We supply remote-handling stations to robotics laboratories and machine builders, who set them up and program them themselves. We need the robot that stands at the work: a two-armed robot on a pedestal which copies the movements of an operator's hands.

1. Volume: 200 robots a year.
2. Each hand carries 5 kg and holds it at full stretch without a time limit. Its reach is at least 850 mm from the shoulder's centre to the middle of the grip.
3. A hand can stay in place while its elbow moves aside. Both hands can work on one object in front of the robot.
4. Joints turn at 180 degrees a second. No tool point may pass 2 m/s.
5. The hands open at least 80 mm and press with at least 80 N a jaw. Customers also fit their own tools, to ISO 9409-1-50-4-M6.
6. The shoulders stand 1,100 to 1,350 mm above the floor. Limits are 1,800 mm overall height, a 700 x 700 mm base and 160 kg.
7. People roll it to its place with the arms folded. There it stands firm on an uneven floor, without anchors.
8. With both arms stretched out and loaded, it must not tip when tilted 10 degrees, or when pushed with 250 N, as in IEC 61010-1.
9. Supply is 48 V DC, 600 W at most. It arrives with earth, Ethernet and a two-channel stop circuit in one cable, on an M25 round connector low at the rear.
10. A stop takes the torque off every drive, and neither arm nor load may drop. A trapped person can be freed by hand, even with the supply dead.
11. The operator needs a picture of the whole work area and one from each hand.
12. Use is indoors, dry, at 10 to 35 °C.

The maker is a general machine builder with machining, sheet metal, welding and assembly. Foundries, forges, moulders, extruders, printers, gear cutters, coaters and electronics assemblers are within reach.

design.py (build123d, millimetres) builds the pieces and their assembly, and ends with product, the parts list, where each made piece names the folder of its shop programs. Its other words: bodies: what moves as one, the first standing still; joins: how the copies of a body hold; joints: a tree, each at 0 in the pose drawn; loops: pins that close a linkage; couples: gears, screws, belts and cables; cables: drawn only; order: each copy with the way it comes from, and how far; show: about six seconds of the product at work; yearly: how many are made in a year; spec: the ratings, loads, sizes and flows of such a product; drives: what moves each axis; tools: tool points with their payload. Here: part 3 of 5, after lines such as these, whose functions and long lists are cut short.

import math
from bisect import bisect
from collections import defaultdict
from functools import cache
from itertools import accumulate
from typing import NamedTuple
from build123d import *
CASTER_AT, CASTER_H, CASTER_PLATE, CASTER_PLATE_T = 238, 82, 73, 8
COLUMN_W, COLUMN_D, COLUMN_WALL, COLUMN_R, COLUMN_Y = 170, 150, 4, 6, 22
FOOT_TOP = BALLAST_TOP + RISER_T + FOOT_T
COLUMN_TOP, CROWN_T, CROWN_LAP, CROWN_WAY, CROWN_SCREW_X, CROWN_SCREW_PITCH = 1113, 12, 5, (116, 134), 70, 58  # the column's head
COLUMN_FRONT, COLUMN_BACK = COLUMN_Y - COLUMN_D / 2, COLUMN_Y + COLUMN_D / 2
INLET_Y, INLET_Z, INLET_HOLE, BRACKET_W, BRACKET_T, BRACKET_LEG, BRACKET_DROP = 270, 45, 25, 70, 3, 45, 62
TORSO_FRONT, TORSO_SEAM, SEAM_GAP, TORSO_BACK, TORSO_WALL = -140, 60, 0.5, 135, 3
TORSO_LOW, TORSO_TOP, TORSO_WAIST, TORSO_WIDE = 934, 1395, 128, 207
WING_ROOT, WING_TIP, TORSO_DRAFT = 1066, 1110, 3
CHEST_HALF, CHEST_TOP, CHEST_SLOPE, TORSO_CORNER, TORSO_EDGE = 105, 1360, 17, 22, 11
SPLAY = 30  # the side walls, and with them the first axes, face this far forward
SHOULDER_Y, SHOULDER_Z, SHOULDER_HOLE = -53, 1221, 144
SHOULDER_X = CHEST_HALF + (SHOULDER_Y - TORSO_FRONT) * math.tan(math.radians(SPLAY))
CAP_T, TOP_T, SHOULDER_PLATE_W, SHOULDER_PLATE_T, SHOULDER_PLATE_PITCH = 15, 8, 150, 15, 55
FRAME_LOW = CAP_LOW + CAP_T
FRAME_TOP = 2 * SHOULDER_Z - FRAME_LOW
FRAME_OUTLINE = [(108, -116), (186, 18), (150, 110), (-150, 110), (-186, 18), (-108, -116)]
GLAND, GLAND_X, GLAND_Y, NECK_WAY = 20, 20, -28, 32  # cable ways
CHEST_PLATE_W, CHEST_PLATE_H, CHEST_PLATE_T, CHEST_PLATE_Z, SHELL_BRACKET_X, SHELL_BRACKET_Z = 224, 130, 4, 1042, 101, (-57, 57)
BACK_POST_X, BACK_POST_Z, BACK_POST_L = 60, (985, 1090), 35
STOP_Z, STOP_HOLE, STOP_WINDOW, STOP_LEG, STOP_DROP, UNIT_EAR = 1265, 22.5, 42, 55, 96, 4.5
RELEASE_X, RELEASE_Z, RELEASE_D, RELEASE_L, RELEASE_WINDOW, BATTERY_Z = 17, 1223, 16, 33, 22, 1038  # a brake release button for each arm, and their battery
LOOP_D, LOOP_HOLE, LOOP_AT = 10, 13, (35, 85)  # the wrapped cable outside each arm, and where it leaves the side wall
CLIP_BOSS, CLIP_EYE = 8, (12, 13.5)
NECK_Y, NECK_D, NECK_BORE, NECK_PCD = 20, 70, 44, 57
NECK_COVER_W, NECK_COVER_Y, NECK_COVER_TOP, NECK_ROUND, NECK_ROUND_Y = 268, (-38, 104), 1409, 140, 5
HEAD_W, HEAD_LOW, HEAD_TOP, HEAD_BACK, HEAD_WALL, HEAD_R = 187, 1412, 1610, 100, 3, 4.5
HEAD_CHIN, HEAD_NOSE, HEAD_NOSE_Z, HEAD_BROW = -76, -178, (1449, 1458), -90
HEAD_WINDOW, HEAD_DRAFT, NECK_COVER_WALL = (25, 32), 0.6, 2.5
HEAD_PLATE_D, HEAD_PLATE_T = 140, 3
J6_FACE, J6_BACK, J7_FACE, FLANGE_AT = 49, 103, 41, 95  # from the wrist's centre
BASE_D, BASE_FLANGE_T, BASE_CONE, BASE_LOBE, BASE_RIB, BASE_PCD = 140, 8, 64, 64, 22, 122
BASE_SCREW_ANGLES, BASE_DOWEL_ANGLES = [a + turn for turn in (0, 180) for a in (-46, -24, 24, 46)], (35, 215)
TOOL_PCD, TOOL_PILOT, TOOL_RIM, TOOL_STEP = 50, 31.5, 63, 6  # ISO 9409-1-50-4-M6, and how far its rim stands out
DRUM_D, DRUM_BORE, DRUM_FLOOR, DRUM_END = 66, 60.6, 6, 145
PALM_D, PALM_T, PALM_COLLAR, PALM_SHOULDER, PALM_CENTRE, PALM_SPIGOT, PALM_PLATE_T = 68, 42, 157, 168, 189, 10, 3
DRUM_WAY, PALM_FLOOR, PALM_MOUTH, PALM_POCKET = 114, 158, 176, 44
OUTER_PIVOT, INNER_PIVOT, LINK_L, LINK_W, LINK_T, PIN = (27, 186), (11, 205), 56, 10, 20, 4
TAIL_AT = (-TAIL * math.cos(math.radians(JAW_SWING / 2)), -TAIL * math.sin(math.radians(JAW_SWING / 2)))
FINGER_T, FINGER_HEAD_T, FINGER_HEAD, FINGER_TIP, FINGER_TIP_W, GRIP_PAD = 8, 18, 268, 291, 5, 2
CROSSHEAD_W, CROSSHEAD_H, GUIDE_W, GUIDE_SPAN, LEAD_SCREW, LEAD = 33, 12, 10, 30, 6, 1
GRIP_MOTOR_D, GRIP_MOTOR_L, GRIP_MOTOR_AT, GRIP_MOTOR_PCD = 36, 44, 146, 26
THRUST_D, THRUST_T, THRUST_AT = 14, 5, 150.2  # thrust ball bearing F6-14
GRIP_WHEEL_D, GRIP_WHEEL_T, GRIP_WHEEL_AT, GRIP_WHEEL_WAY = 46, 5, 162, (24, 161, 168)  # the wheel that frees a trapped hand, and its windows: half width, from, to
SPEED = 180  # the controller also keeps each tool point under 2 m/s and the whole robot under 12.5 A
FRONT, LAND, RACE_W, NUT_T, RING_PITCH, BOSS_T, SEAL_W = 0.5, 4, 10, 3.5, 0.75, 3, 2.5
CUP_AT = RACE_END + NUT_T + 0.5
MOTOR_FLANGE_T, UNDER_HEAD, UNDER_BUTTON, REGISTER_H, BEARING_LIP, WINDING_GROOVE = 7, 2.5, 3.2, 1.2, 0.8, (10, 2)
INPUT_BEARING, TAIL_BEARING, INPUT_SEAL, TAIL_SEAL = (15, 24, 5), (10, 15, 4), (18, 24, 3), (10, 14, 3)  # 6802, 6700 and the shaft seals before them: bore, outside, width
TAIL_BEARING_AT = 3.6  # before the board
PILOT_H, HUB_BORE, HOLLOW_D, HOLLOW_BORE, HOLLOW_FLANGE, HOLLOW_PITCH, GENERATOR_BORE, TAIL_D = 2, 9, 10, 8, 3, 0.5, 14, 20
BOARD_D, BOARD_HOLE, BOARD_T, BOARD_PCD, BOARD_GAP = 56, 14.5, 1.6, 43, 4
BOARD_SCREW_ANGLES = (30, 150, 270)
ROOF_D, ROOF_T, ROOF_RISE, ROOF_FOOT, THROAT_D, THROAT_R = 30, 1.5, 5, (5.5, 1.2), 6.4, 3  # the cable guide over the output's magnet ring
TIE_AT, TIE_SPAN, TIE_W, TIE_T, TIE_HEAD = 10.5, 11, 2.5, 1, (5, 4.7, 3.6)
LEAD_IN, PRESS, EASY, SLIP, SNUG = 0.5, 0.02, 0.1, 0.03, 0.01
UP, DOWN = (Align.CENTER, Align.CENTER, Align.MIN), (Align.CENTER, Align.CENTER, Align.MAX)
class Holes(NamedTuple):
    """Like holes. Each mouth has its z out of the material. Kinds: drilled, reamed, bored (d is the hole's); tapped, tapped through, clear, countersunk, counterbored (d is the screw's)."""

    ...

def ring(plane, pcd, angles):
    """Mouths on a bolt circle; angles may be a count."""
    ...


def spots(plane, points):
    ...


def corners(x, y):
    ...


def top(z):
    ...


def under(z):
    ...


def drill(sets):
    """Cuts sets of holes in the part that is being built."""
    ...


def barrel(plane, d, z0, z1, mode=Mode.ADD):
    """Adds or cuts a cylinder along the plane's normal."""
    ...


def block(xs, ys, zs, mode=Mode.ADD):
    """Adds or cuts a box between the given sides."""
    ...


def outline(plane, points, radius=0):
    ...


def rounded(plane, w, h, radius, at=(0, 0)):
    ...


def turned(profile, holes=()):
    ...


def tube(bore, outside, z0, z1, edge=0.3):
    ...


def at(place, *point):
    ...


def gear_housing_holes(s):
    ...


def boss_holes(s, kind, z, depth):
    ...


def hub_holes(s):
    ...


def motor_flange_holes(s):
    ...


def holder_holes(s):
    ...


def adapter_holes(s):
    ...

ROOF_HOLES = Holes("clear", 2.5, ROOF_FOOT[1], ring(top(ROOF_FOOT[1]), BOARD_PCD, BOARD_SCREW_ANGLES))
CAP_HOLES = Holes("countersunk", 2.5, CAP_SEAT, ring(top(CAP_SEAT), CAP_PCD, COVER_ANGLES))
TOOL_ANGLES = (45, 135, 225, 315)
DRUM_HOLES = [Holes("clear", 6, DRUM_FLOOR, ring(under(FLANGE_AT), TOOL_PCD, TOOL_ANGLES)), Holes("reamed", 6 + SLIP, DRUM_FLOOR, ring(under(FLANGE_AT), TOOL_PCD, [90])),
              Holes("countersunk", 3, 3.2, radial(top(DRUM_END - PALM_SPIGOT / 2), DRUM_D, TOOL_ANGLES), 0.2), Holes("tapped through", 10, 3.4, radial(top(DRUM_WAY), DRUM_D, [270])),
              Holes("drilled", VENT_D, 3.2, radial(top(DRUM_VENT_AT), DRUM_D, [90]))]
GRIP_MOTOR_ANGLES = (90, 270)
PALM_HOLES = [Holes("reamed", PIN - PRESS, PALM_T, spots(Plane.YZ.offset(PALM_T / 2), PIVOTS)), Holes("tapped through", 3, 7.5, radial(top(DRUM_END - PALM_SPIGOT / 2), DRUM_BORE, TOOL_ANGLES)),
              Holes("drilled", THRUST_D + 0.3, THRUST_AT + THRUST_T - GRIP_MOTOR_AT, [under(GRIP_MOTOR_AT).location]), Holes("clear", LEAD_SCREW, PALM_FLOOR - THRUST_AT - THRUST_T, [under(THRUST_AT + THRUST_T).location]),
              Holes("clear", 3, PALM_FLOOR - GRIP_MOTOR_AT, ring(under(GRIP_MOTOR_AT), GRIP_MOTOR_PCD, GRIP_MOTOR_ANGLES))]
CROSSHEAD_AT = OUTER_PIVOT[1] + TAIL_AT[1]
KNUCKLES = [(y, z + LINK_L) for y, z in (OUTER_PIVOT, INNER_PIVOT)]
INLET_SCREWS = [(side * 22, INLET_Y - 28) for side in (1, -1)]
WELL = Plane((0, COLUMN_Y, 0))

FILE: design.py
INLET_PLANE = Plane((0, INLET_Y, INLET_Z), x_dir=(1, 0, 0), z_dir=(0, 1, 0))


def angle_bracket(face, leg, high, drop, holes):
    """A leg under the level high, and a face that hangs from it and looks to the rear."""
    low, front = high - drop, face - leg
    with BuildPart() as bracket:
        with BuildSketch(Plane.YZ) as side:
            Polygon((front, high - BRACKET_T), (face - BRACKET_T, high - BRACKET_T), (face - BRACKET_T, low), (face, low), (face, high), (front, high), align=None)
            fillet(side.vertices().sort_by_distance((face, high))[0], 2 * BRACKET_T)
            fillet(side.vertices().sort_by_distance((face - BRACKET_T, high - BRACKET_T))[0], BRACKET_T)
        extrude(amount=BRACKET_W / 2, both=True)
        drill(holes)
    return bracket.part


def make_inlet_bracket():
    """Under the ballast, for the umbilical's plug."""
    return angle_bracket(INLET_Y, BRACKET_LEG, CASTER_H, BRACKET_DROP, [Holes("clear", 5, BRACKET_T, spots(top(CASTER_H), INLET_SCREWS)), Holes("drilled", INLET_HOLE + 0.4, BRACKET_T, [INLET_PLANE.location])])


STOP_Y = TORSO_BACK - TORSO_WALL - 0.5
STOP_PLANE, STOP_SCREWS = Plane((0, STOP_Y, STOP_Z), x_dir=(1, 0, 0), z_dir=(0, 1, 0)), [(side * 22, STOP_Y - STOP_LEG + 15) for side in (1, -1)]
RELEASES = Holes("drilled", RELEASE_D + 0.2, BRACKET_T, spots(STOP_PLANE, [(side * RELEASE_X, STOP_Z - RELEASE_Z) for side in (1, -1)]))


def make_stop_bracket():
    """Under the top plate."""
    return angle_bracket(STOP_Y, STOP_LEG, FRAME_TOP, STOP_DROP, [Holes("clear", 5, BRACKET_T, spots(top(FRAME_TOP), STOP_SCREWS)), Holes("drilled", STOP_HOLE, BRACKET_T, [STOP_PLANE.location]), RELEASES])


def make_inlet():
    return turned([(0, 8), (20, 8), (20, 22), (23, 22, 0.5), (23, 4), (32, 4, 0.5), (32, 0), (INLET_HOLE, 0), (INLET_HOLE, -16, 1), (0, -16)])


def make_inlet_nut():
    with BuildPart() as nut:
        with BuildSketch():
            RegularPolygon(15, 6, major_radius=False)
            Circle(INLET_HOLE / 2, mode=Mode.SUBTRACT)
        extrude(amount=4)
    return nut.part


CHEST_PLATE = Plane((0, COLUMN_FRONT, CHEST_PLATE_Z), x_dir=(1, 0, 0), z_dir=(0, -1, 0))  # its back, on the column
COLUMN_REAR = Plane((0, COLUMN_BACK, 0), x_dir=(-1, 0, 0), z_dir=(0, 1, 0))
CHEST_SCREWS, BACK_POSTS = corners(72, 52), [(side * BACK_POST_X, z) for side in (1, -1) for z in BACK_POST_Z]
# Units of the supply: size, places, and screw pitch. The first stand on the cap plate, the others hang under the top plate
CONTACTOR, CONVERTER, TERMINALS, GATEWAY = ((60, 66, 55), [(-95, 55), (95, 55)], 50), ((110, 46, 28), [(0, -80)], 100), ((84, 26, 34), [(0, 84)], 74), ((110, 60, 26), [(0, 30)], 100)
LINK_MODULE, SAFETY_RELAY = ((84, 50, 34), [(-85, 72), (85, 72)], 74), ((100, 45, 30), [(0, -60)], 90)
BATTERY = (104, 70, 30), [(0, BATTERY_Z)], 94  # on the column's back
BATTERY_SCREWS = [(side * BATTERY[2] / 2, BATTERY_Z) for side in (1, -1)]
UNITS, HUNG_UNITS = {"Contactor": CONTACTOR, "Converter": CONVERTER, "Fuse terminals": TERMINALS, "Gateway": GATEWAY}, {"Braking resistor": LINK_MODULE, "Safety relay": SAFETY_RELAY}
UNIT_SCREWS, HUNG_SCREWS = ([(x + side * pitch / 2, y) for _, places, pitch in units.values() for x, y in places for side in (1, -1)] for units in (UNITS, HUNG_UNITS))


def make_unit(unit):
    """A closed electrical unit with two ears."""
    (w, h, t), _, pitch = unit
    with BuildPart() as case:
        extrude(rounded(Plane.XY, w, h, 3), UNIT_EAR)
        extrude(rounded(Plane.XY, pitch - 10, h, 2), t)
        chamfer(case.edges().group_by(Axis.Z)[-1], 1)
        drill([Holes("clear", 4, UNIT_EAR, spots(top(UNIT_EAR), [(-pitch / 2, 0), (pitch / 2, 0)]))])
    return case.part


COLUMN_HOLES = [Holes("tapped through", 4, COLUMN_WALL, spots(CHEST_PLATE, CHEST_SCREWS)), Holes("tapped through", 4, COLUMN_WALL, spots(COLUMN_REAR, BACK_POSTS)),
                Holes("tapped through", 4, COLUMN_WALL, spots(COLUMN_REAR, BATTERY_SCREWS))]


def make_column():
    with BuildPart() as column:
        extrude(rounded(WELL.offset(FOOT_TOP), COLUMN_W, COLUMN_D, COLUMN_R), COLUMN_TOP - FOOT_TOP)
        extrude(rounded(WELL.offset(FOOT_TOP), COLUMN_W - 2 * COLUMN_WALL, COLUMN_D - 2 * COLUMN_WALL, COLUMN_R - COLUMN_WALL), COLUMN_TOP - FOOT_TOP, mode=Mode.SUBTRACT)
        drill(COLUMN_HOLES)
    return column.part


CROWN_SCREWS = [(side * CROWN_SCREW_X, COLUMN_Y + k * CROWN_SCREW_PITCH) for side in (1, -1) for k in (-1, 0, 1)]
CROWN_HOLES = [Holes("tapped through", 8, CROWN_T, spots(top(CROWN_T), CROWN_SCREWS))]


def make_column_head():
    """A frame that is welded on the tube. The cap plate, which is machined loose, is screwed to it.."""
    with BuildPart() as head:
        extrude(rounded(WELL, COLUMN_W + 2 * CROWN_LAP, COLUMN_D + 2 * CROWN_LAP, COLUMN_R + CROWN_LAP), CROWN_T)
        extrude(rounded(WELL, *CROWN_WAY, 8), CROWN_T, mode=Mode.SUBTRACT)
        drill(CROWN_HOLES)
    return head.part


CHEST_PLATE_HOLES = [Holes("clear", 4, CHEST_PLATE_T, spots(top(CHEST_PLATE_T), CHEST_SCREWS)), Holes("clear", 4, CHEST_PLATE_T, spots(under(0), [(side * SHELL_BRACKET_X, y) for side in (1, -1) for y in SHELL_BRACKET_Z]))]


def make_chest_plate():
    """Carries the front shell."""
    with BuildPart() as plate:
        extrude(rounded(Plane.XY, CHEST_PLATE_W, CHEST_PLATE_H, 8), CHEST_PLATE_T)
        drill(CHEST_PLATE_HOLES)
    return plate.part


# ================================================================ shoulder frame
def wall_plane(side):
    """The torso's side wall, at the middle of the arm's opening."""
    return Plane((side * SHOULDER_X, SHOULDER_Y, SHOULDER_Z), x_dir=(0, 0, -side), z_dir=(side * math.cos(math.radians(SPLAY)), -math.sin(math.radians(SPLAY)), 0))


PLATE_MIDDLE, PLATE_H = -BASE_FLANGE_T - SHOULDER_PLATE_T / 2, FRAME_TOP - FRAME_LOW
PLATE_SCREWS, PLATE_DOWELS = ([tuple(wall_plane(side).from_local_coords((0, k * SHOULDER_PLATE_PITCH, PLATE_MIDDLE)))[:2] for side in (1, -1) for k in steps] for steps in ((-1, 0, 1), (-0.5, 0.5)))
PLATE_EDGES = [Plane((side * PLATE_H / 2, 0, PLATE_MIDDLE), x_dir=(0, 1, 0), z_dir=(side, 0, 0)) for side in (1, -1)]  # the first stands on the cap plate
BASE_DOWELS = Holes("reamed", 6 - PRESS, 9, ring(top(-BASE_FLANGE_T), BASE_PCD, BASE_DOWEL_ANGLES))
SHOULDER_PLATE_HOLES = [Holes("tapped through", 6, SHOULDER_PLATE_T, ring(top(-BASE_FLANGE_T), BASE_PCD, BASE_SCREW_ANGLES)), BASE_DOWELS,
                        Holes("reamed", 6 + SNUG, 8, spots(PLATE_EDGES[0], [(k * SHOULDER_PLATE_PITCH, 0) for k in (-0.5, 0.5)])),
                        *(Holes("tapped", 6, 14, spots(edge, [(k * SHOULDER_PLATE_PITCH, 0) for k in (-1, 0, 1)])) for edge in PLATE_EDGES)]
SHOULDER_PLATE_WAY = 80
CAP_PLATE_HOLES = [Holes("clear", 6, CAP_T, spots(top(CAP_T), PLATE_SCREWS)), Holes("tapped", 4, 9, spots(top(CAP_T), UNIT_SCREWS)),
                   Holes("tapped through", GLAND, CAP_T, spots(top(CAP_T), [(side * GLAND_X, GLAND_Y) for side in (1, -1)])), Holes("reamed", 6 - PRESS, 9, spots(top(CAP_T), PLATE_DOWELS)),
                   Holes("countersunk", 8, CAP_T, spots(top(CAP_T), CROWN_SCREWS), 0.3)]
NECK = Plane((0, NECK_Y, 0))
TOP_PLATE_HOLES = [Holes("clear", 6, TOP_T, spots(top(TOP_T), PLATE_SCREWS)), Holes("clear", 5, TOP_T, ring(NECK.offset(TOP_T), NECK_PCD, TOOL_ANGLES)),
                   Holes("tapped through", 4, TOP_T, spots(top(TOP_T), HUNG_SCREWS)), Holes("tapped through", 5, TOP_T, spots(top(TOP_T), STOP_SCREWS))]
NECK_L = HEAD_LOW - FRAME_TOP - TOP_T
NECK_PROFILE = tube(NECK_BORE, NECK_D, 0, NECK_L, LEAD_IN)
NECK_HOLES = [Holes("tapped", 5, 10, ring(face, NECK_PCD, TOOL_ANGLES)) for face in (under(0), top(NECK_L))]


def make_shoulder_plate():
    with BuildPart() as plate:
        block((-PLATE_H / 2, PLATE_H / 2), (-SHOULDER_PLATE_W / 2, SHOULDER_PLATE_W / 2), (-BASE_FLANGE_T - SHOULDER_PLATE_T, -BASE_FLANGE_T))
        barrel(Plane.XY, SHOULDER_PLATE_WAY, -BASE_FLANGE_T - SHOULDER_PLATE_T, 0, Mode.SUBTRACT)
        drill(SHOULDER_PLATE_HOLES)
    return plate.part


def make_cap_plate():
    with BuildPart() as plate:
        extrude(outline(Plane.XY, FRAME_OUTLINE, 8), CAP_T)
        drill(CAP_PLATE_HOLES)
    return plate.part


def make_top_plate():
    with BuildPart() as plate:
        extrude(outline(Plane.XY, FRAME_OUTLINE, 8), TOP_T)
        barrel(NECK, NECK_WAY, 0, TOP_T, Mode.SUBTRACT)
        drill(TOP_PLATE_HOLES)
    return plate.part


def make_neck_post():
    return turned(NECK_PROFILE, NECK_HOLES)


# ================================================================ torso and head
def torso_outline(y, inset):
    """The T of the torso across y; it narrows by the draft away from the seam."""
    less = inset + abs(y - TORSO_SEAM) * math.tan(math.radians(TORSO_DRAFT))
    lift = less * math.tan((math.pi / 2 - math.atan2(WING_TIP - WING_ROOT, TORSO_WIDE - TORSO_WAIST)) / 2)
    right = [(TORSO_WAIST - less, TORSO_LOW + less), (TORSO_WAIST - less, WING_ROOT + lift), (TORSO_WIDE - less, WING_TIP + lift), (TORSO_WIDE - less, TORSO_TOP - less)]
    with BuildSketch(Plane.XZ.offset(-y)) as sketch:
        Polygon(*right, *[(-x, z) for x, z in reversed(right)], align=None)
        armpits = sketch.vertices().filter_by(lambda v: abs(v.Y - WING_ROOT - lift) < 0.01)
        convex = [v for v in sketch.vertices() if v not in armpits]
        fillet(convex, TORSO_CORNER - inset)
        fillet(sketch.vertices().filter_by(lambda v: abs(v.Y - WING_ROOT - lift) < 0.01), TORSO_CORNER + inset)
    return sketch.sketch


def creases(solid):
    """The edges at which two faces meet at an angle."""
    normals = defaultdict(list)
    for face in solid.faces():
        for edge in face.edges():
            normals[edge].append(face.normal_at(edge @ 0.5))
    return [edge for edge, pair in normals.items() if len(pair) == 2 and pair[0].get_angle(pair[1]) > 5]


@cache
def torso_front_body(inset=0.0):
    """Flat chest, side walls turned forward, and a top that slopes down to the chest."""
    splay, slope, face = math.radians(SPLAY), math.radians(CHEST_SLOPE), TORSO_FRONT + inset
    half = CHEST_HALF - inset * math.tan(math.pi / 4 - splay / 2)
    with BuildPart() as body:
        loft([torso_outline(y, inset) for y in (TORSO_FRONT - 10, TORSO_SEAM)], ruled=True)
        with BuildSketch() as plan:
            Polygon((half, face), (half + 300 * math.tan(splay), face + 300), (-half - 300 * math.tan(splay), face + 300), (-half, face), align=None)
            fillet(plan.vertices().group_by(Axis.Y)[0], TORSO_CORNER - inset)
        extrude(amount=2 * TORSO_TOP, mode=Mode.INTERSECT)
        split(bisect_by=Plane((0, TORSO_FRONT, CHEST_TOP - inset / math.cos(slope)), z_dir=(0, -math.sin(slope), math.cos(slope))), keep=Keep.BOTTOM)
        fillet([edge for edge in creases(body.part) if edge.center().Y < TORSO_SEAM - 1], TORSO_EDGE - inset)
    return body.part


@cache
def torso_back_body(inset=0.0):
    with BuildPart() as body:
        loft([torso_outline(y, inset) for y in (TORSO_SEAM + SEAM_GAP, TORSO_BACK - inset)], ruled=True)
        fillet(body.edges().group_by(Axis.Y)[-1], TORSO_EDGE - inset)
    return body.part


COLUMN_NOTCH, NECK_NOTCH, NOTCH_R = (COLUMN_W + 4, COLUMN_D + 4), NECK_D + 6, 10


def column_notch():
    return rounded(WELL.offset(TORSO_LOW - 5), *COLUMN_NOTCH, NOTCH_R)


def neck_notch():
    return rounded(NECK.offset(CHEST_TOP), NECK_NOTCH, 2 * NECK_NOTCH, NOTCH_R, (0, NECK_NOTCH / 2))


def loop_hole(side):
    return wall_plane(side).location * Pos(side * LOOP_AT[0], LOOP_AT[1])


def make_torso_front():
    with BuildPart() as shell:
        add(torso_front_body())
        add(torso_front_body(TORSO_WALL), mode=Mode.SUBTRACT)
        for side in (1, -1):
            barrel(wall_plane(side), SHOULDER_HOLE, -2 * TORSO_WALL, 1, Mode.SUBTRACT)
            drill([Holes("drilled", LOOP_HOLE, TORSO_WALL, [loop_hole(side)])])
        extrude(column_notch(), 30, mode=Mode.SUBTRACT)
        extrude(neck_notch(), 60, mode=Mode.SUBTRACT)
    return shell.part


TORSO_REAR = COLUMN_REAR.offset(TORSO_BACK - COLUMN_BACK)
TORSO_BACK_HOLES = [Holes("clear", 4, TORSO_WALL, spots(TORSO_REAR, BACK_POSTS)), Holes("drilled", STOP_WINDOW, TORSO_WALL, spots(TORSO_REAR, [(0, STOP_Z)])),
                    Holes("drilled", RELEASE_WINDOW, TORSO_WALL, spots(TORSO_REAR, [(side * RELEASE_X, RELEASE_Z) for side in (1, -1)]))]


def make_torso_back():
    with BuildPart() as shell:
        add(torso_back_body())
        add(torso_back_body(TORSO_WALL), mode=Mode.SUBTRACT)
        extrude(column_notch(), 30, mode=Mode.SUBTRACT)
        drill(TORSO_BACK_HOLES)
    return shell.part


def make_shell_bracket():
    """Bonded behind the chest."""
    deep, leg = COLUMN_FRONT - CHEST_PLATE_T - TORSO_FRONT - TORSO_WALL, 7
    half = [(SHELL_BRACKET_X + leg, 0), (SHELL_BRACKET_X + leg, deep - 24), (SHELL_BRACKET_X - 16, deep)], [(SHELL_BRACKET_X - 20, deep - 6), (SHELL_BRACKET_X - leg, deep - 26), (SHELL_BRACKET_X - leg, 0)]
    with BuildPart() as bracket:
        extrude(outline(Plane.XZ, [*half[0], *[(-x, z) for x, z in half[0][::-1] + half[1][::-1]], *half[1]]), leg, both=True)
        drill([Holes("drilled", 5, 11, spots(under(0), [(-SHELL_BRACKET_X, 0), (SHELL_BRACKET_X, 0)]))])
    return bracket.part


def make_stop_button():
    return turned([(0, 30), (30, 29), (40, 24), (40, 18), (20, 16), (20, 8), (30, 8, 1), (30, 0), (22, 0), (22, -44, 1), (0, -44)])


def make_stop_nut():
    return turned(tube(22, 30, 0, -7, 0.5))


def make_release_button():
    return turned([(0, 2.3), (12, 2.3), (12, 2), (18, 2, 0.8), (18, 0), (RELEASE_D, 0), (RELEASE_D, -15), (14, -15), (14, -RELEASE_L, 1), (0, -RELEASE_L)])


def make_release_nut():
    with BuildPart() as nut:
        with BuildSketch():
            RegularPolygon(9, 6, major_radius=False)
            Circle(RELEASE_D / 2, mode=Mode.SUBTRACT)
        extrude(amount=-3)
    return nut.part


@cache
def neck_cover_body(inset=0.0):
    """A bevelled plate with a round neck."""
    (y0, y1), low = NECK_COVER_Y, top(CHEST_TOP + 15)
    with BuildPart() as body:
        extrude(rounded(low, NECK_COVER_W - 2 * inset, y1 - y0 - 2 * inset, 24 - inset, (0, (y0 + y1) / 2)), NECK_COVER_TOP - inset - low.origin.Z, taper=1)
        chamfer(body.edges().group_by(Axis.Z)[-1], 11 - 0.6 * inset)
        with BuildSketch(low), Locations((0, NECK_ROUND_Y)):
            Circle(NECK_ROUND / 2 - inset)
        extrude(amount=HEAD_LOW - inset - low.origin.Z, taper=1)
    return body.part


def under_neck_cover():
    """Its hollow, the front shell that its rim rests on, and the room in which the back shell slides out from under it."""
    return [neck_cover_body(NECK_COVER_WALL), torso_front_body(), Solid.make_box(2 * TORSO_WIDE, TORSO_BACK, 50, Plane((-TORSO_WIDE, TORSO_SEAM, TORSO_TOP + SEAM_GAP - 50)))]


def make_neck_cover():
    with BuildPart() as cover:
        add(neck_cover_body())
        for part in under_neck_cover():
            add(part, mode=Mode.SUBTRACT)
        barrel(NECK, NECK_D + 0.6, TORSO_TOP, HEAD_LOW, Mode.SUBTRACT)
    return cover.part


# The head is drawn from its tool along y; fitted, it is tipped by its draft, so that its floor lies level.
HEAD_RISE = math.tan(math.radians(HEAD_DRAFT))
HEAD = Pos(0, NECK_Y, HEAD_LOW) * Rot(HEAD_DRAFT, 0, 0) * Pos(0, -NECK_Y, -HEAD_LOW)
THROAT, NOSE = Vector(0, HEAD_CHIN, HEAD_LOW + (NECK_Y - HEAD_CHIN) * HEAD_RISE), Vector(0, HEAD_NOSE, HEAD_NOSE_Z[0])
CHIN = Plane(THROAT + (NOSE - THROAT) * 0.53, x_dir=(1, 0, 0), z_dir=(NOSE - THROAT).cross(Vector(1, 0, 0)))  # z into the head
HEAD_CAMERA, CAMERA_EAR_Y, CAMERA_EAR_Z, CAMERA_EAR_PITCH = (70, 40, 25), -143, 1469, 84
CAMERA_EARS = spots(Plane((0, CAMERA_EAR_Y, CAMERA_EAR_Z), x_dir=(1, 0, 0), z_dir=(0, 1, 0)), [(side * CAMERA_EAR_PITCH / 2, 0) for side in (1, -1)])
LID_T, LID_LUG, LID_SCREW_Y = 2.5, 10, HEAD_BACK - 8
LID_SCREWS = [Plane((side * (HEAD_W / 2 + (LID_SCREW_Y - HEAD_NOSE) * HEAD_RISE), LID_SCREW_Y, z), x_dir=(0, 0, 1), z_dir=(side, -HEAD_RISE, 0)).location for side in (1, -1) for z in (HEAD_LOW + 40, HEAD_TOP - 40)]
LID_INSERTS = [mouth * Pos(0, 0, -HEAD_WALL) for mouth in LID_SCREWS]
HEAD_FLOOR = Plane(HEAD.inverse() * Pos(0, NECK_Y, HEAD_LOW + HEAD_WALL))
HEAD_HOLES = [Holes("clear", 5, HEAD_WALL, ring(HEAD_FLOOR, NECK_PCD, TOOL_ANGLES)), Holes("drilled", NECK_WAY, HEAD_WALL, [HEAD_FLOOR.location]), Holes("countersunk", 3, HEAD_WALL, LID_SCREWS, 0.1)]


@cache
def head_body(inset=0.0):
    far, flare = HEAD_BACK + 20, HEAD_W / 2 - inset + (HEAD_BACK + 20 - HEAD_NOSE) * HEAD_RISE
    with BuildPart() as body:
        with BuildSketch(Plane.YZ):
            Polygon((far, HEAD_LOW - (far - NECK_Y) * HEAD_RISE), (far, HEAD_TOP + (far - HEAD_BROW) * HEAD_RISE), (HEAD_BROW, HEAD_TOP), (HEAD_NOSE, HEAD_NOSE_Z[1]), (NOSE.Y, NOSE.Z), (THROAT.Y, THROAT.Z), align=None)
            if inset:
                offset(amount=-inset, kind=Kind.INTERSECTION)
        extrude(amount=HEAD_W, both=True)
        extrude(outline(Plane.XY, [(HEAD_W / 2 - inset, HEAD_NOSE), (flare, far), (-flare, far), (inset - HEAD_W / 2, HEAD_NOSE)]), 2 * HEAD_TOP, mode=Mode.INTERSECT)
        fillet(body.edges(), HEAD_R - inset)
        split(bisect_by=Plane.XZ.offset(-HEAD_BACK))
    return body.part


def head_window(depth):
    """The window, drawn straight down from the chin's inside."""
    more = depth * math.tan(math.radians(1))
    with BuildPart() as window:
        extrude(rounded(top(CHIN.origin.Z - depth), HEAD_WINDOW[0] + 2 * more, HEAD_WINDOW[1] + 2 * more, 10 + more, (0, CHIN.origin.Y)), depth + 15, taper=1)
        split(bisect_by=CHIN.offset(HEAD_WALL), keep=Keep.BOTTOM)
    return window.part


@cache
def head_moulding():
    with BuildPart() as head:
        for ear in CAMERA_EARS:
            with BuildSketch(Plane(ear)):
                Circle(4)
            extrude(amount=-40, taper=-HEAD_DRAFT)
        add(head_body(1), mode=Mode.INTERSECT)
        drill([Holes("drilled", 4, 6.5, CAMERA_EARS)])
        with Locations(*CAMERA_EARS):
            Cone(1.5, 1.9, 40, align=DOWN, mode=Mode.SUBTRACT)
        add(head_body() - head_body(HEAD_WALL))
        add(head_window(20), mode=Mode.SUBTRACT)
    return head.part


def make_head():
    with BuildPart() as head:
        add(head_moulding())
        drill(HEAD_HOLES)
    return head.part


HEAD_PLATE_HOLES = [Holes("clear", 5, HEAD_PLATE_T, ring(top(HEAD_PLATE_T), NECK_PCD, TOOL_ANGLES))]


def make_head_plate():
    """Spreads the neck's screws over the head's floor.."""
    with BuildPart() as plate:
        barrel(Plane.XY, HEAD_PLATE_D, 0, HEAD_PLATE_T)
        barrel(Plane.XY, NECK_WAY + 6, 0, HEAD_PLATE_T, Mode.SUBTRACT)
        drill(HEAD_PLATE_HOLES)
    return plate.part


def make_head_lid():
    """It closes the back."""
    with BuildPart() as lid:
        add(head_body(HEAD_WALL + 0.2))
        split(bisect_by=Plane.XZ.offset(LID_T - HEAD_BACK), keep=Keep.BOTTOM)
        with Locations(*LID_INSERTS):
            Box(LID_LUG, 13, LID_LUG, align=DOWN)
        drill([Holes("drilled", 4, 6.5, LID_INSERTS)])
    return lid.part


def make_head_camera():
    """It hangs by two ears, and its lens fills the window."""
    w, h, t = HEAD_CAMERA
    with BuildPart() as camera:
        extrude(rounded(CHIN.offset(HEAD_WALL + 1), w, h, 5), t)
        extrude(rounded(CHIN.offset(0.5), HEAD_WINDOW[0] - 1, HEAD_WINDOW[1] - 2, 9.5, (0, -0.6)), HEAD_WALL + 1)
        extrude(rounded(Plane.XZ.offset(-CAMERA_EAR_Y), CAMERA_EAR_PITCH + 10, 16, 3, (0, CAMERA_EAR_Z - 3)), -2)
        drill([Holes("clear", 3, 2, [ear * Pos(0, 0, 2) for ear in CAMERA_EARS])])
    return camera.part


# ================================================================ where each copy goes
PLACES, BODIES, FRAMES, CARTRIDGES = defaultdict(list), defaultdict(list, frame=[]), {}, {}
JOINS, JOINTS, LOOPS, COUPLES, DRIVES, TOOLS, CABLES, ORDER = [], [], [], [], [], [], [], []
SCREW_NAMES = {"ISO4762": "Cap screw", "ISO10642": "Countersunk screw", "ISO7380": "Button screw"}
FASTENERS = {}
STRAIN_RELIEF = "split strain relief bush"  # one clamps each end of the harness's loop from J6 to J7


def put(piece, place, body="frame"):
    PLACES[piece].append(place)
    BODIES[body].append(f"{piece}-{len(PLACES[piece])}")
    return BODIES[body][-1]


def way(place, *direction):
    return [round(v, 6) for v in (place * Pos(*direction)).position - place.position]


def step(steps, copies, place=Location(), side=(0, 0, 1), travel=60):
    steps.append({"put": [copies] if isinstance(copies, str) else copies, "from": way(place, *side), "travel": travel})

def fit(steps, piece, place, body="frame", side=(0, 0, 1), travel=60):
    """Places a copy, which comes from that side of its own coordinates."""
    copy = put(piece, place, body)
    step(steps, copy, place, side, travel)
    return copy


def group(name):
    return {"group": name, "steps": []}


def screws(steps, standard, length, holes, place, body="frame", then=(), travel=0):
    """A screw in each of the holes; those that point the same way go in together. then: their further way out."""
    piece = f"{SCREW_NAMES[standard]} M{holes.d}x{length}"
    FASTENERS[piece] = {"bought": f"{standard} M{holes.d}x{length}", "finish": "blackened steel"}
    ways = defaultdict(list)
    for mouth in holes.mouths:
        seat = place * mouth * Pos(0, 0, -holes.seat)
        ways[tuple(round(v, 4) for v in way(seat, 0, 0, 1))].append(put(piece, seat, body))
    for direction, copies in ways.items():
        if then:
            steps.append({"put": copies, "path": [[v * (length + holes.seat + 4) for v in direction], *then]})
        else:
            step(steps, copies, side=direction, travel=travel or length + 4)


def dowels(steps, d, length, places, host, body, travel=12):
    piece = f"Dowel {d}x{length}"
    FASTENERS[piece] = {"bought": f"hardened dowel pin ISO 8734, {d} m6 x {length}", "material": "hardened steel", "finish": "ground steel", "grams": round(0.0062 * d * d * length, 1)}
    copies = [put(piece, place, body) for place in places]
    JOINS.extend([copy, host, "press"] for copy in copies)
    step(steps, copies, places[0], travel=travel)
    return copies


def bush(steps, bore, outside, length, mouth, host, body="frame", kind="flanged cable bush, ribbed"):
    """Like the lip seals and the rod's bushes, it is drawn at the size of its hole, without the oversize that grips."""
    piece = f"Cable bush {bore}x{outside}x{length}"
    FASTENERS[piece] = {"bought": f"{kind}, {bore} x {outside} x {length}", "material": "PA6", "finish": "black plastic", "grams": round(0.001 * (outside ** 2 - bore ** 2) * length, 1)}
    JOINS.append([fit(steps, piece, mouth, body, travel=length + 2), host, "press"])


def bearing(steps, number, place, inner_body, outer_body, side=(0, 0, 1)):
    rings = put(f"Bearing {number} inner ring", place, inner_body), put(f"Bearing {number} outer ring", place, outer_body)
    step(steps, list(rings), place, side, 100)
    return rings


def hinge(name, on, moves, place, axis, span=None):
    JOINTS.append({"name": name, "type": "hinge", "on": on, "moves": moves, "at": at(place, 0, 0, 0), "axis": way(place, *axis), **({"range": span} if span else {})})


def clip(mouth, turn, body):
    """A clip for the wrapped cable, under a screw; gives its eye, with x along the cable."""
    place = mouth * Rot(Z=turn)
    fit(ORDER, "Cable clip", place, body, travel=15)
    screws(ORDER, "ISO4762", 14, Holes("clear", 4, CLIP_BOSS, [Pos(0, 0, CLIP_BOSS)]), place, body)
    return place * Pos(0, *CLIP_EYE)


def cartridge(s, joint, fixed, out, link, moved, last=False):
    """Builds a cartridge aside and screws it into its link. fixed and out: its output face in the two links. No harness leaves the last one, so it has no guide.
    Guide, output ring, board, holder, brake, stator, rotor and reducer come off again in this order."""
    size, rotor, rear = f" {s.size}", f"{joint} rotor", (0, 0, -1)
    unit, output, cover, spindle, drive, winding = (group(f"{joint} {name}") for name in ("cartridge", "output", "clamp ring", "spindle", "input", "stator"))
    board = fixed * under(-s.board).location

    steps = output["steps"]
    hub = fit(steps, "Output hub" + size, out, moved)
    dowels(steps, s.out_screw, 12, [out * hub_holes(s)[1].mouths[0] * Pos(0, 0, -7)], hub, moved)
    bush(steps, HOLLOW_BORE, HUB_BORE, 20, out * Pos(0, 0, PILOT_H), hub, moved)
    inner, outer = put("Roller bearing inner ring" + size, out, moved), put("Roller bearing outer ring" + size, fixed, link)
    step(steps, [inner, outer], out, rear, 25)
    fit(steps, "Ring nut" + size, out, moved, rear, 15)
    flexspline = fit(steps, "Flexspline" + size, out, moved, rear, 10)
    fit(steps, "Hollow shaft" + size, out, moved, rear, 50)  # with sealant in its recess
    screws(steps, "ISO4762", 2 * s.boss_screw + 4, boss_holes(s, "clear", -CUP_AT - BOSS_T - HOLLOW_FLANGE, HOLLOW_FLANGE), out, moved)

    clamp = fit(cover["steps"], "Clamp ring" + size, fixed, link)
    seal = fit(cover["steps"], "Lip seal" + size, fixed * Pos(0, 0, -FRONT), link, travel=10)

    steps, tail_at = spindle["steps"], fixed * Pos(0, 0, TAIL_BEARING_AT - s.board)
    shaft = fit(steps, "Rotor shaft" + size, fixed, rotor)
    magnets = fit(steps, "Rotor" + size, fixed, rotor, travel=45)
    brake_hub = fit(steps, "Brake hub", fixed * Pos(0, 0, -s.rim), rotor, rear, 15)
    tail_seal = fit(steps, "Tail seal", tail_at * under(TAIL_BEARING[2] + 0.5).location, rotor, travel=12)
    tail = bearing(steps, 6700, tail_at, moved, rotor, rear)
    motor_ring = fit(steps, "Motor magnet ring", fixed * Pos(0, 0, -s.board), rotor, rear, 15)

    steps = drive["steps"]
    flange = fit(steps, "Motor flange" + size, fixed, link)
    front = bearing(steps, 6802, fixed * Pos(0, 0, BEARING_LIP - s.carrier_at), rotor, link)
    input_seal = fit(steps, "Input seal", fixed * under(-s.bearing_at).location, link, rear, 10)
    steps.append(spindle)
    step(steps, "@" + spindle["group"], fixed, rear, 25)
    generator = fit(steps, "Wave generator" + size, fixed, rotor, travel=20)

    carrier = fit(winding["steps"], "Motor carrier" + size, fixed, link)
    stator = fit(winding["steps"], "Stator" + size, fixed, link, rear, 30)

    steps = unit["steps"]
    housing = fit(steps, "Gear housing" + size, fixed, link)
    dowels(steps, 3, 18, [fixed * gear_housing_holes(s)[1].mouths[0] * Pos(0, 0, -20)], housing, link, 25)
    for part, travel in ((output, 110), (cover, 15)):
        steps.append(part)
        step(steps, "@" + part["group"], fixed, travel=travel)
    fit(steps, "Circular spline" + size, fixed, link, rear, 70)
    steps.append(drive)
    step(steps, "@" + drive["group"], fixed, rear, 70)
    spline_holes = motor_flange_holes(s)[0]
    standard, length = ("ISO7380", 20) if spline_holes.button else ("ISO4762", 16)  # class 10.9 or better, with thread lock; the low heads lie under the largest motor's winding
    screws(steps, standard, length, spline_holes, fixed, link)
    steps.append(winding)
    step(steps, "@" + winding["group"], fixed, rear, 50)
    step(steps, [put("Brake" + size, fixed, link), put("Brake disc" + size, fixed, rotor)], fixed, rear, 30)
    fit(steps, "Board holder" + size, fixed, link, rear, 25)
    screws(steps, "ISO4762", s.tie_screw, holder_holes(s)[0], fixed, link)
    fit(steps, "Driver board", board, link, travel=15)
    fit(steps, "Output magnet ring", out * Pos(0, 0, -s.board), moved, rear, 15)
    if last:
        screws(steps, "ISO4762", 5, Holes("clear", 2.5, BOARD_T, ring(top(BOARD_T), BOARD_PCD, BOARD_SCREW_ANGLES)), board, link)
    else:
        feet = board * Pos(0, 0, BOARD_T)
        guide, tie = fit(steps, "Cable guide", feet, link, travel=15), put("Cable tie", feet * Pos(0, TIE_AT, ROOF_RISE), link)
        screws(steps, "ISO4762", 6, ROOF_HOLES, feet, link)
        steps.append({"put": [tie], "in_place": "tied"})
        JOINS.append([tie, guide, "tie"])

    ORDER.append(unit)
    step(ORDER, "@" + unit["group"], fixed, travel=115)
    screws(ORDER, "ISO4762", 16, gear_housing_holes(s)[0], fixed, link)

    JOINS.extend([[magnets, shaft, "glue"], [motor_ring, shaft, "glue"], [front[0], shaft, "press"], [tail[1], shaft, "glue"], [front[1], flange, "glue"], [stator, carrier, "glue"],
                  [seal, clamp, "press"], [input_seal, flange, "press"], [tail_seal, shaft, "press"]])
    JOINS.extend([part, shaft, how] for part in (generator, brake_hub) for how in ("press", "glue"))  # these two carry torque, and are pressed on with retaining compound
    hinge(rotor, link, rotor, fixed, (0, 0, 1))
    CARTRIDGES[joint] = s, fixed, out, link, moved
    DRIVES.append({"joint": joint, "by": [stator, magnets], "rated": s.rated, "peak": s.peak, "speed": SPEED, "brake": True})
    return {"follows": rotor, "drive": joint, "ratio": -s.ratio, "between": [generator, flexspline], "unit": True}


def axis(s, joint, fixed, out, link, moved, limit, drawn, last=False):
    """A driven hinge about the cartridge's z; drawn is how far it stands from the middle of its range."""
    hinge(joint, link, moved, fixed, (0, 0, 1), [-limit - drawn, limit - drawn])
    COUPLES.append(cartridge(s, joint, fixed, out, link, moved, last))


def collar(s, out, piece, place, holes, body):
    """The adapter on a twist joint's hub, and the link over it."""
    fit(ORDER, f"Link adapter {s.size}", out, body, travel=20)
    screws(ORDER, "ISO4762", s.out_length, adapter_holes(s)[0], out, body)
    link = put(piece, place, body)
    step(ORDER, link, out, travel=30)
    screws(ORDER, "ISO10642", 2 * s.collar_screw + 4, holes, place, body)
    return link


def cheek(piece, place, body, channel, side):
    """A link that sits on a hub, with the channel that keeps the harness in its groove."""
    unit = group(f"{body} with its channel")
    link = fit(unit["steps"], piece, place, body)
    JOINS.append([fit(unit["steps"], "Cable channel", channel, body, (0, 0, -1), 10), link, "glue"])
    ORDER.append(unit)
    step(ORDER, "@" + unit["group"], place, side, 70)
    return link


def pivot_cap(place, body):
    fit(ORDER, "Pivot cap", place, body, travel=10)
    screws(ORDER, "ISO10642", 8, CAP_HOLES, place, body)


def gripper(name, tool, hand):
    """tool: the wrist's centre, z toward the fingers. They open along y."""
    unit = group(f"{name} gripper")
    steps, nut, screw = unit["steps"], f"{name} crosshead", f"{name} lead screw"
    palm = fit(steps, "Gripper body", tool, hand)
    mount = tool * Pos(0, 0, GRIP_MOTOR_AT)
    step(steps, [put("Thrust bearing shaft ring", tool * Pos(0, 0, THRUST_AT), screw), put("Thrust bearing housing ring", tool * Pos(0, 0, THRUST_AT), hand)], tool, (0, 0, -1), 30)
    wheel = fit(steps, "Grip release wheel", tool * Pos(0, 0, GRIP_WHEEL_AT), screw, (1, 0, 0))  # through a window; it is spun on the lead screw with retaining compound
    motor, spindle = put("Gripper motor", mount, hand), put("Gripper lead screw", mount, screw)
    JOINS.append([wheel, spindle, "glue"])
    step(steps, [motor, spindle], tool, (0, 0, -1), 70)
    screws(steps, "ISO4762", 16, Holes("clear", 3, PALM_FLOOR - GRIP_MOTOR_AT, ring(top(PALM_FLOOR), GRIP_MOTOR_PCD, GRIP_MOTOR_ANGLES)), tool, hand)

    linkage = group(f"{name} linkage")
    slide = tool * Pos(0, 0, CROSSHEAD_AT)
    crosshead = fit(linkage["steps"], "Crosshead", slide, nut)
    JOINTS.append({"name": f"{name} grip", "type": "slide", "on": hand, "moves": nut, "at": at(slide, 0, 0, 0), "axis": way(tool, 0, 0, 1), "range": [0, round(-2 * TAIL_AT[1], 1)]})
    hinge(screw, hand, screw, mount, (0, 0, 1))
    COUPLES.append({"follows": screw, "drive": f"{name} grip", "ratio": -360 / LEAD, "between": [spindle, crosshead]})
    DRIVES.append({"joint": f"{name} grip", "by": [motor, spindle], "rated": 780, "peak": 1000, "speed": 16, "brake": False})  # 100 N a jaw
    for k, turn in enumerate((0, 180), 1):
        flat = tool * Rot(Z=turn) * Plane.YZ.location
        jaw, outer, inner, finger = group(f"{name} jaw {k}"), f"{name} outer link {k}", f"{name} inner link {k}", f"{name} finger {k}"
        tip = fit(jaw["steps"], "Finger", flat, finger)
        pad = fit(jaw["steps"], "Grip pad", flat * Plane((GRIP_PAD, (FINGER_HEAD + FINGER_TIP) / 2, 0), x_dir=(0, 0, 1), z_dir=(-1, 0, 0)).location, finger, travel=10)
        JOINS.append([pad, tip, "glue"])
        for piece, body, pivot, pins in (("Inner link", inner, INNER_PIVOT, [(0, LINK_L)]), ("Outer link", outer, OUTER_PIVOT, [(0, LINK_L), TAIL_AT])):
            place = flat * Pos(*pivot)
            link = fit(jaw["steps"], piece, place, body, (0, -1, 0), 30)
            dowels(jaw["steps"], PIN, LINK_T, [place * Pos(x, y, -LINK_T / 2) for x, y in pins], link, body, 25)
            hinge(body, hand, body, place, (0, 0, -1))
        hinge(finger, outer, finger, flat * Pos(*KNUCKLES[0]), (0, 0, 1))
        LOOPS.append({"between": [finger, inner], "at": at(flat, *KNUCKLES[1], 0), "axis": way(flat, 0, 0, 1)})
        LOOPS.append({"between": [nut, outer], "type": "slot", "at": at(flat * Pos(*OUTER_PIVOT), *TAIL_AT, 0), "axis": way(flat, 0, 0, 1), "along": way(flat, 1, 0, 0)})
        linkage["steps"].append(jaw)
        step(linkage["steps"], "@" + jaw["group"], flat, (1, 0, 0), 30)
    steps.append(linkage)
    step(steps, "@" + linkage["group"], tool, travel=70)
    dowels(steps, PIN, 40, [tool * mouth * Pos(0, 0, -PALM_T + 1) for mouth in PALM_HOLES[0].mouths], palm, hand, 45)
    for turn in (0, 180):
        JOINS.append([fit(steps, "Gripper plate", tool * Rot(Z=turn) * Plane.YZ.offset(PALM_T / 2).location, hand, travel=10), palm, "glue"])  # on adhesive tape, which lets go for service

    fit(ORDER, "Gripper drum", tool, hand, travel=20)
    screws(ORDER, "ISO4762", 16, Holes("clear", 6, DRUM_FLOOR, ring(top(FLANGE_AT + DRUM_FLOOR), TOOL_PCD, TOOL_ANGLES)), tool, hand)
    for piece in ("Gripper socket", "Gripper plug"):
        fit(ORDER, piece, tool * DRUM_HOLES[3].mouths[0], hand, travel=15)
    ORDER.append(unit)
    step(ORDER, "@" + unit["group"], tool, travel=60)
    screws(ORDER, "ISO10642", 8, DRUM_HOLES[2], tool, hand)
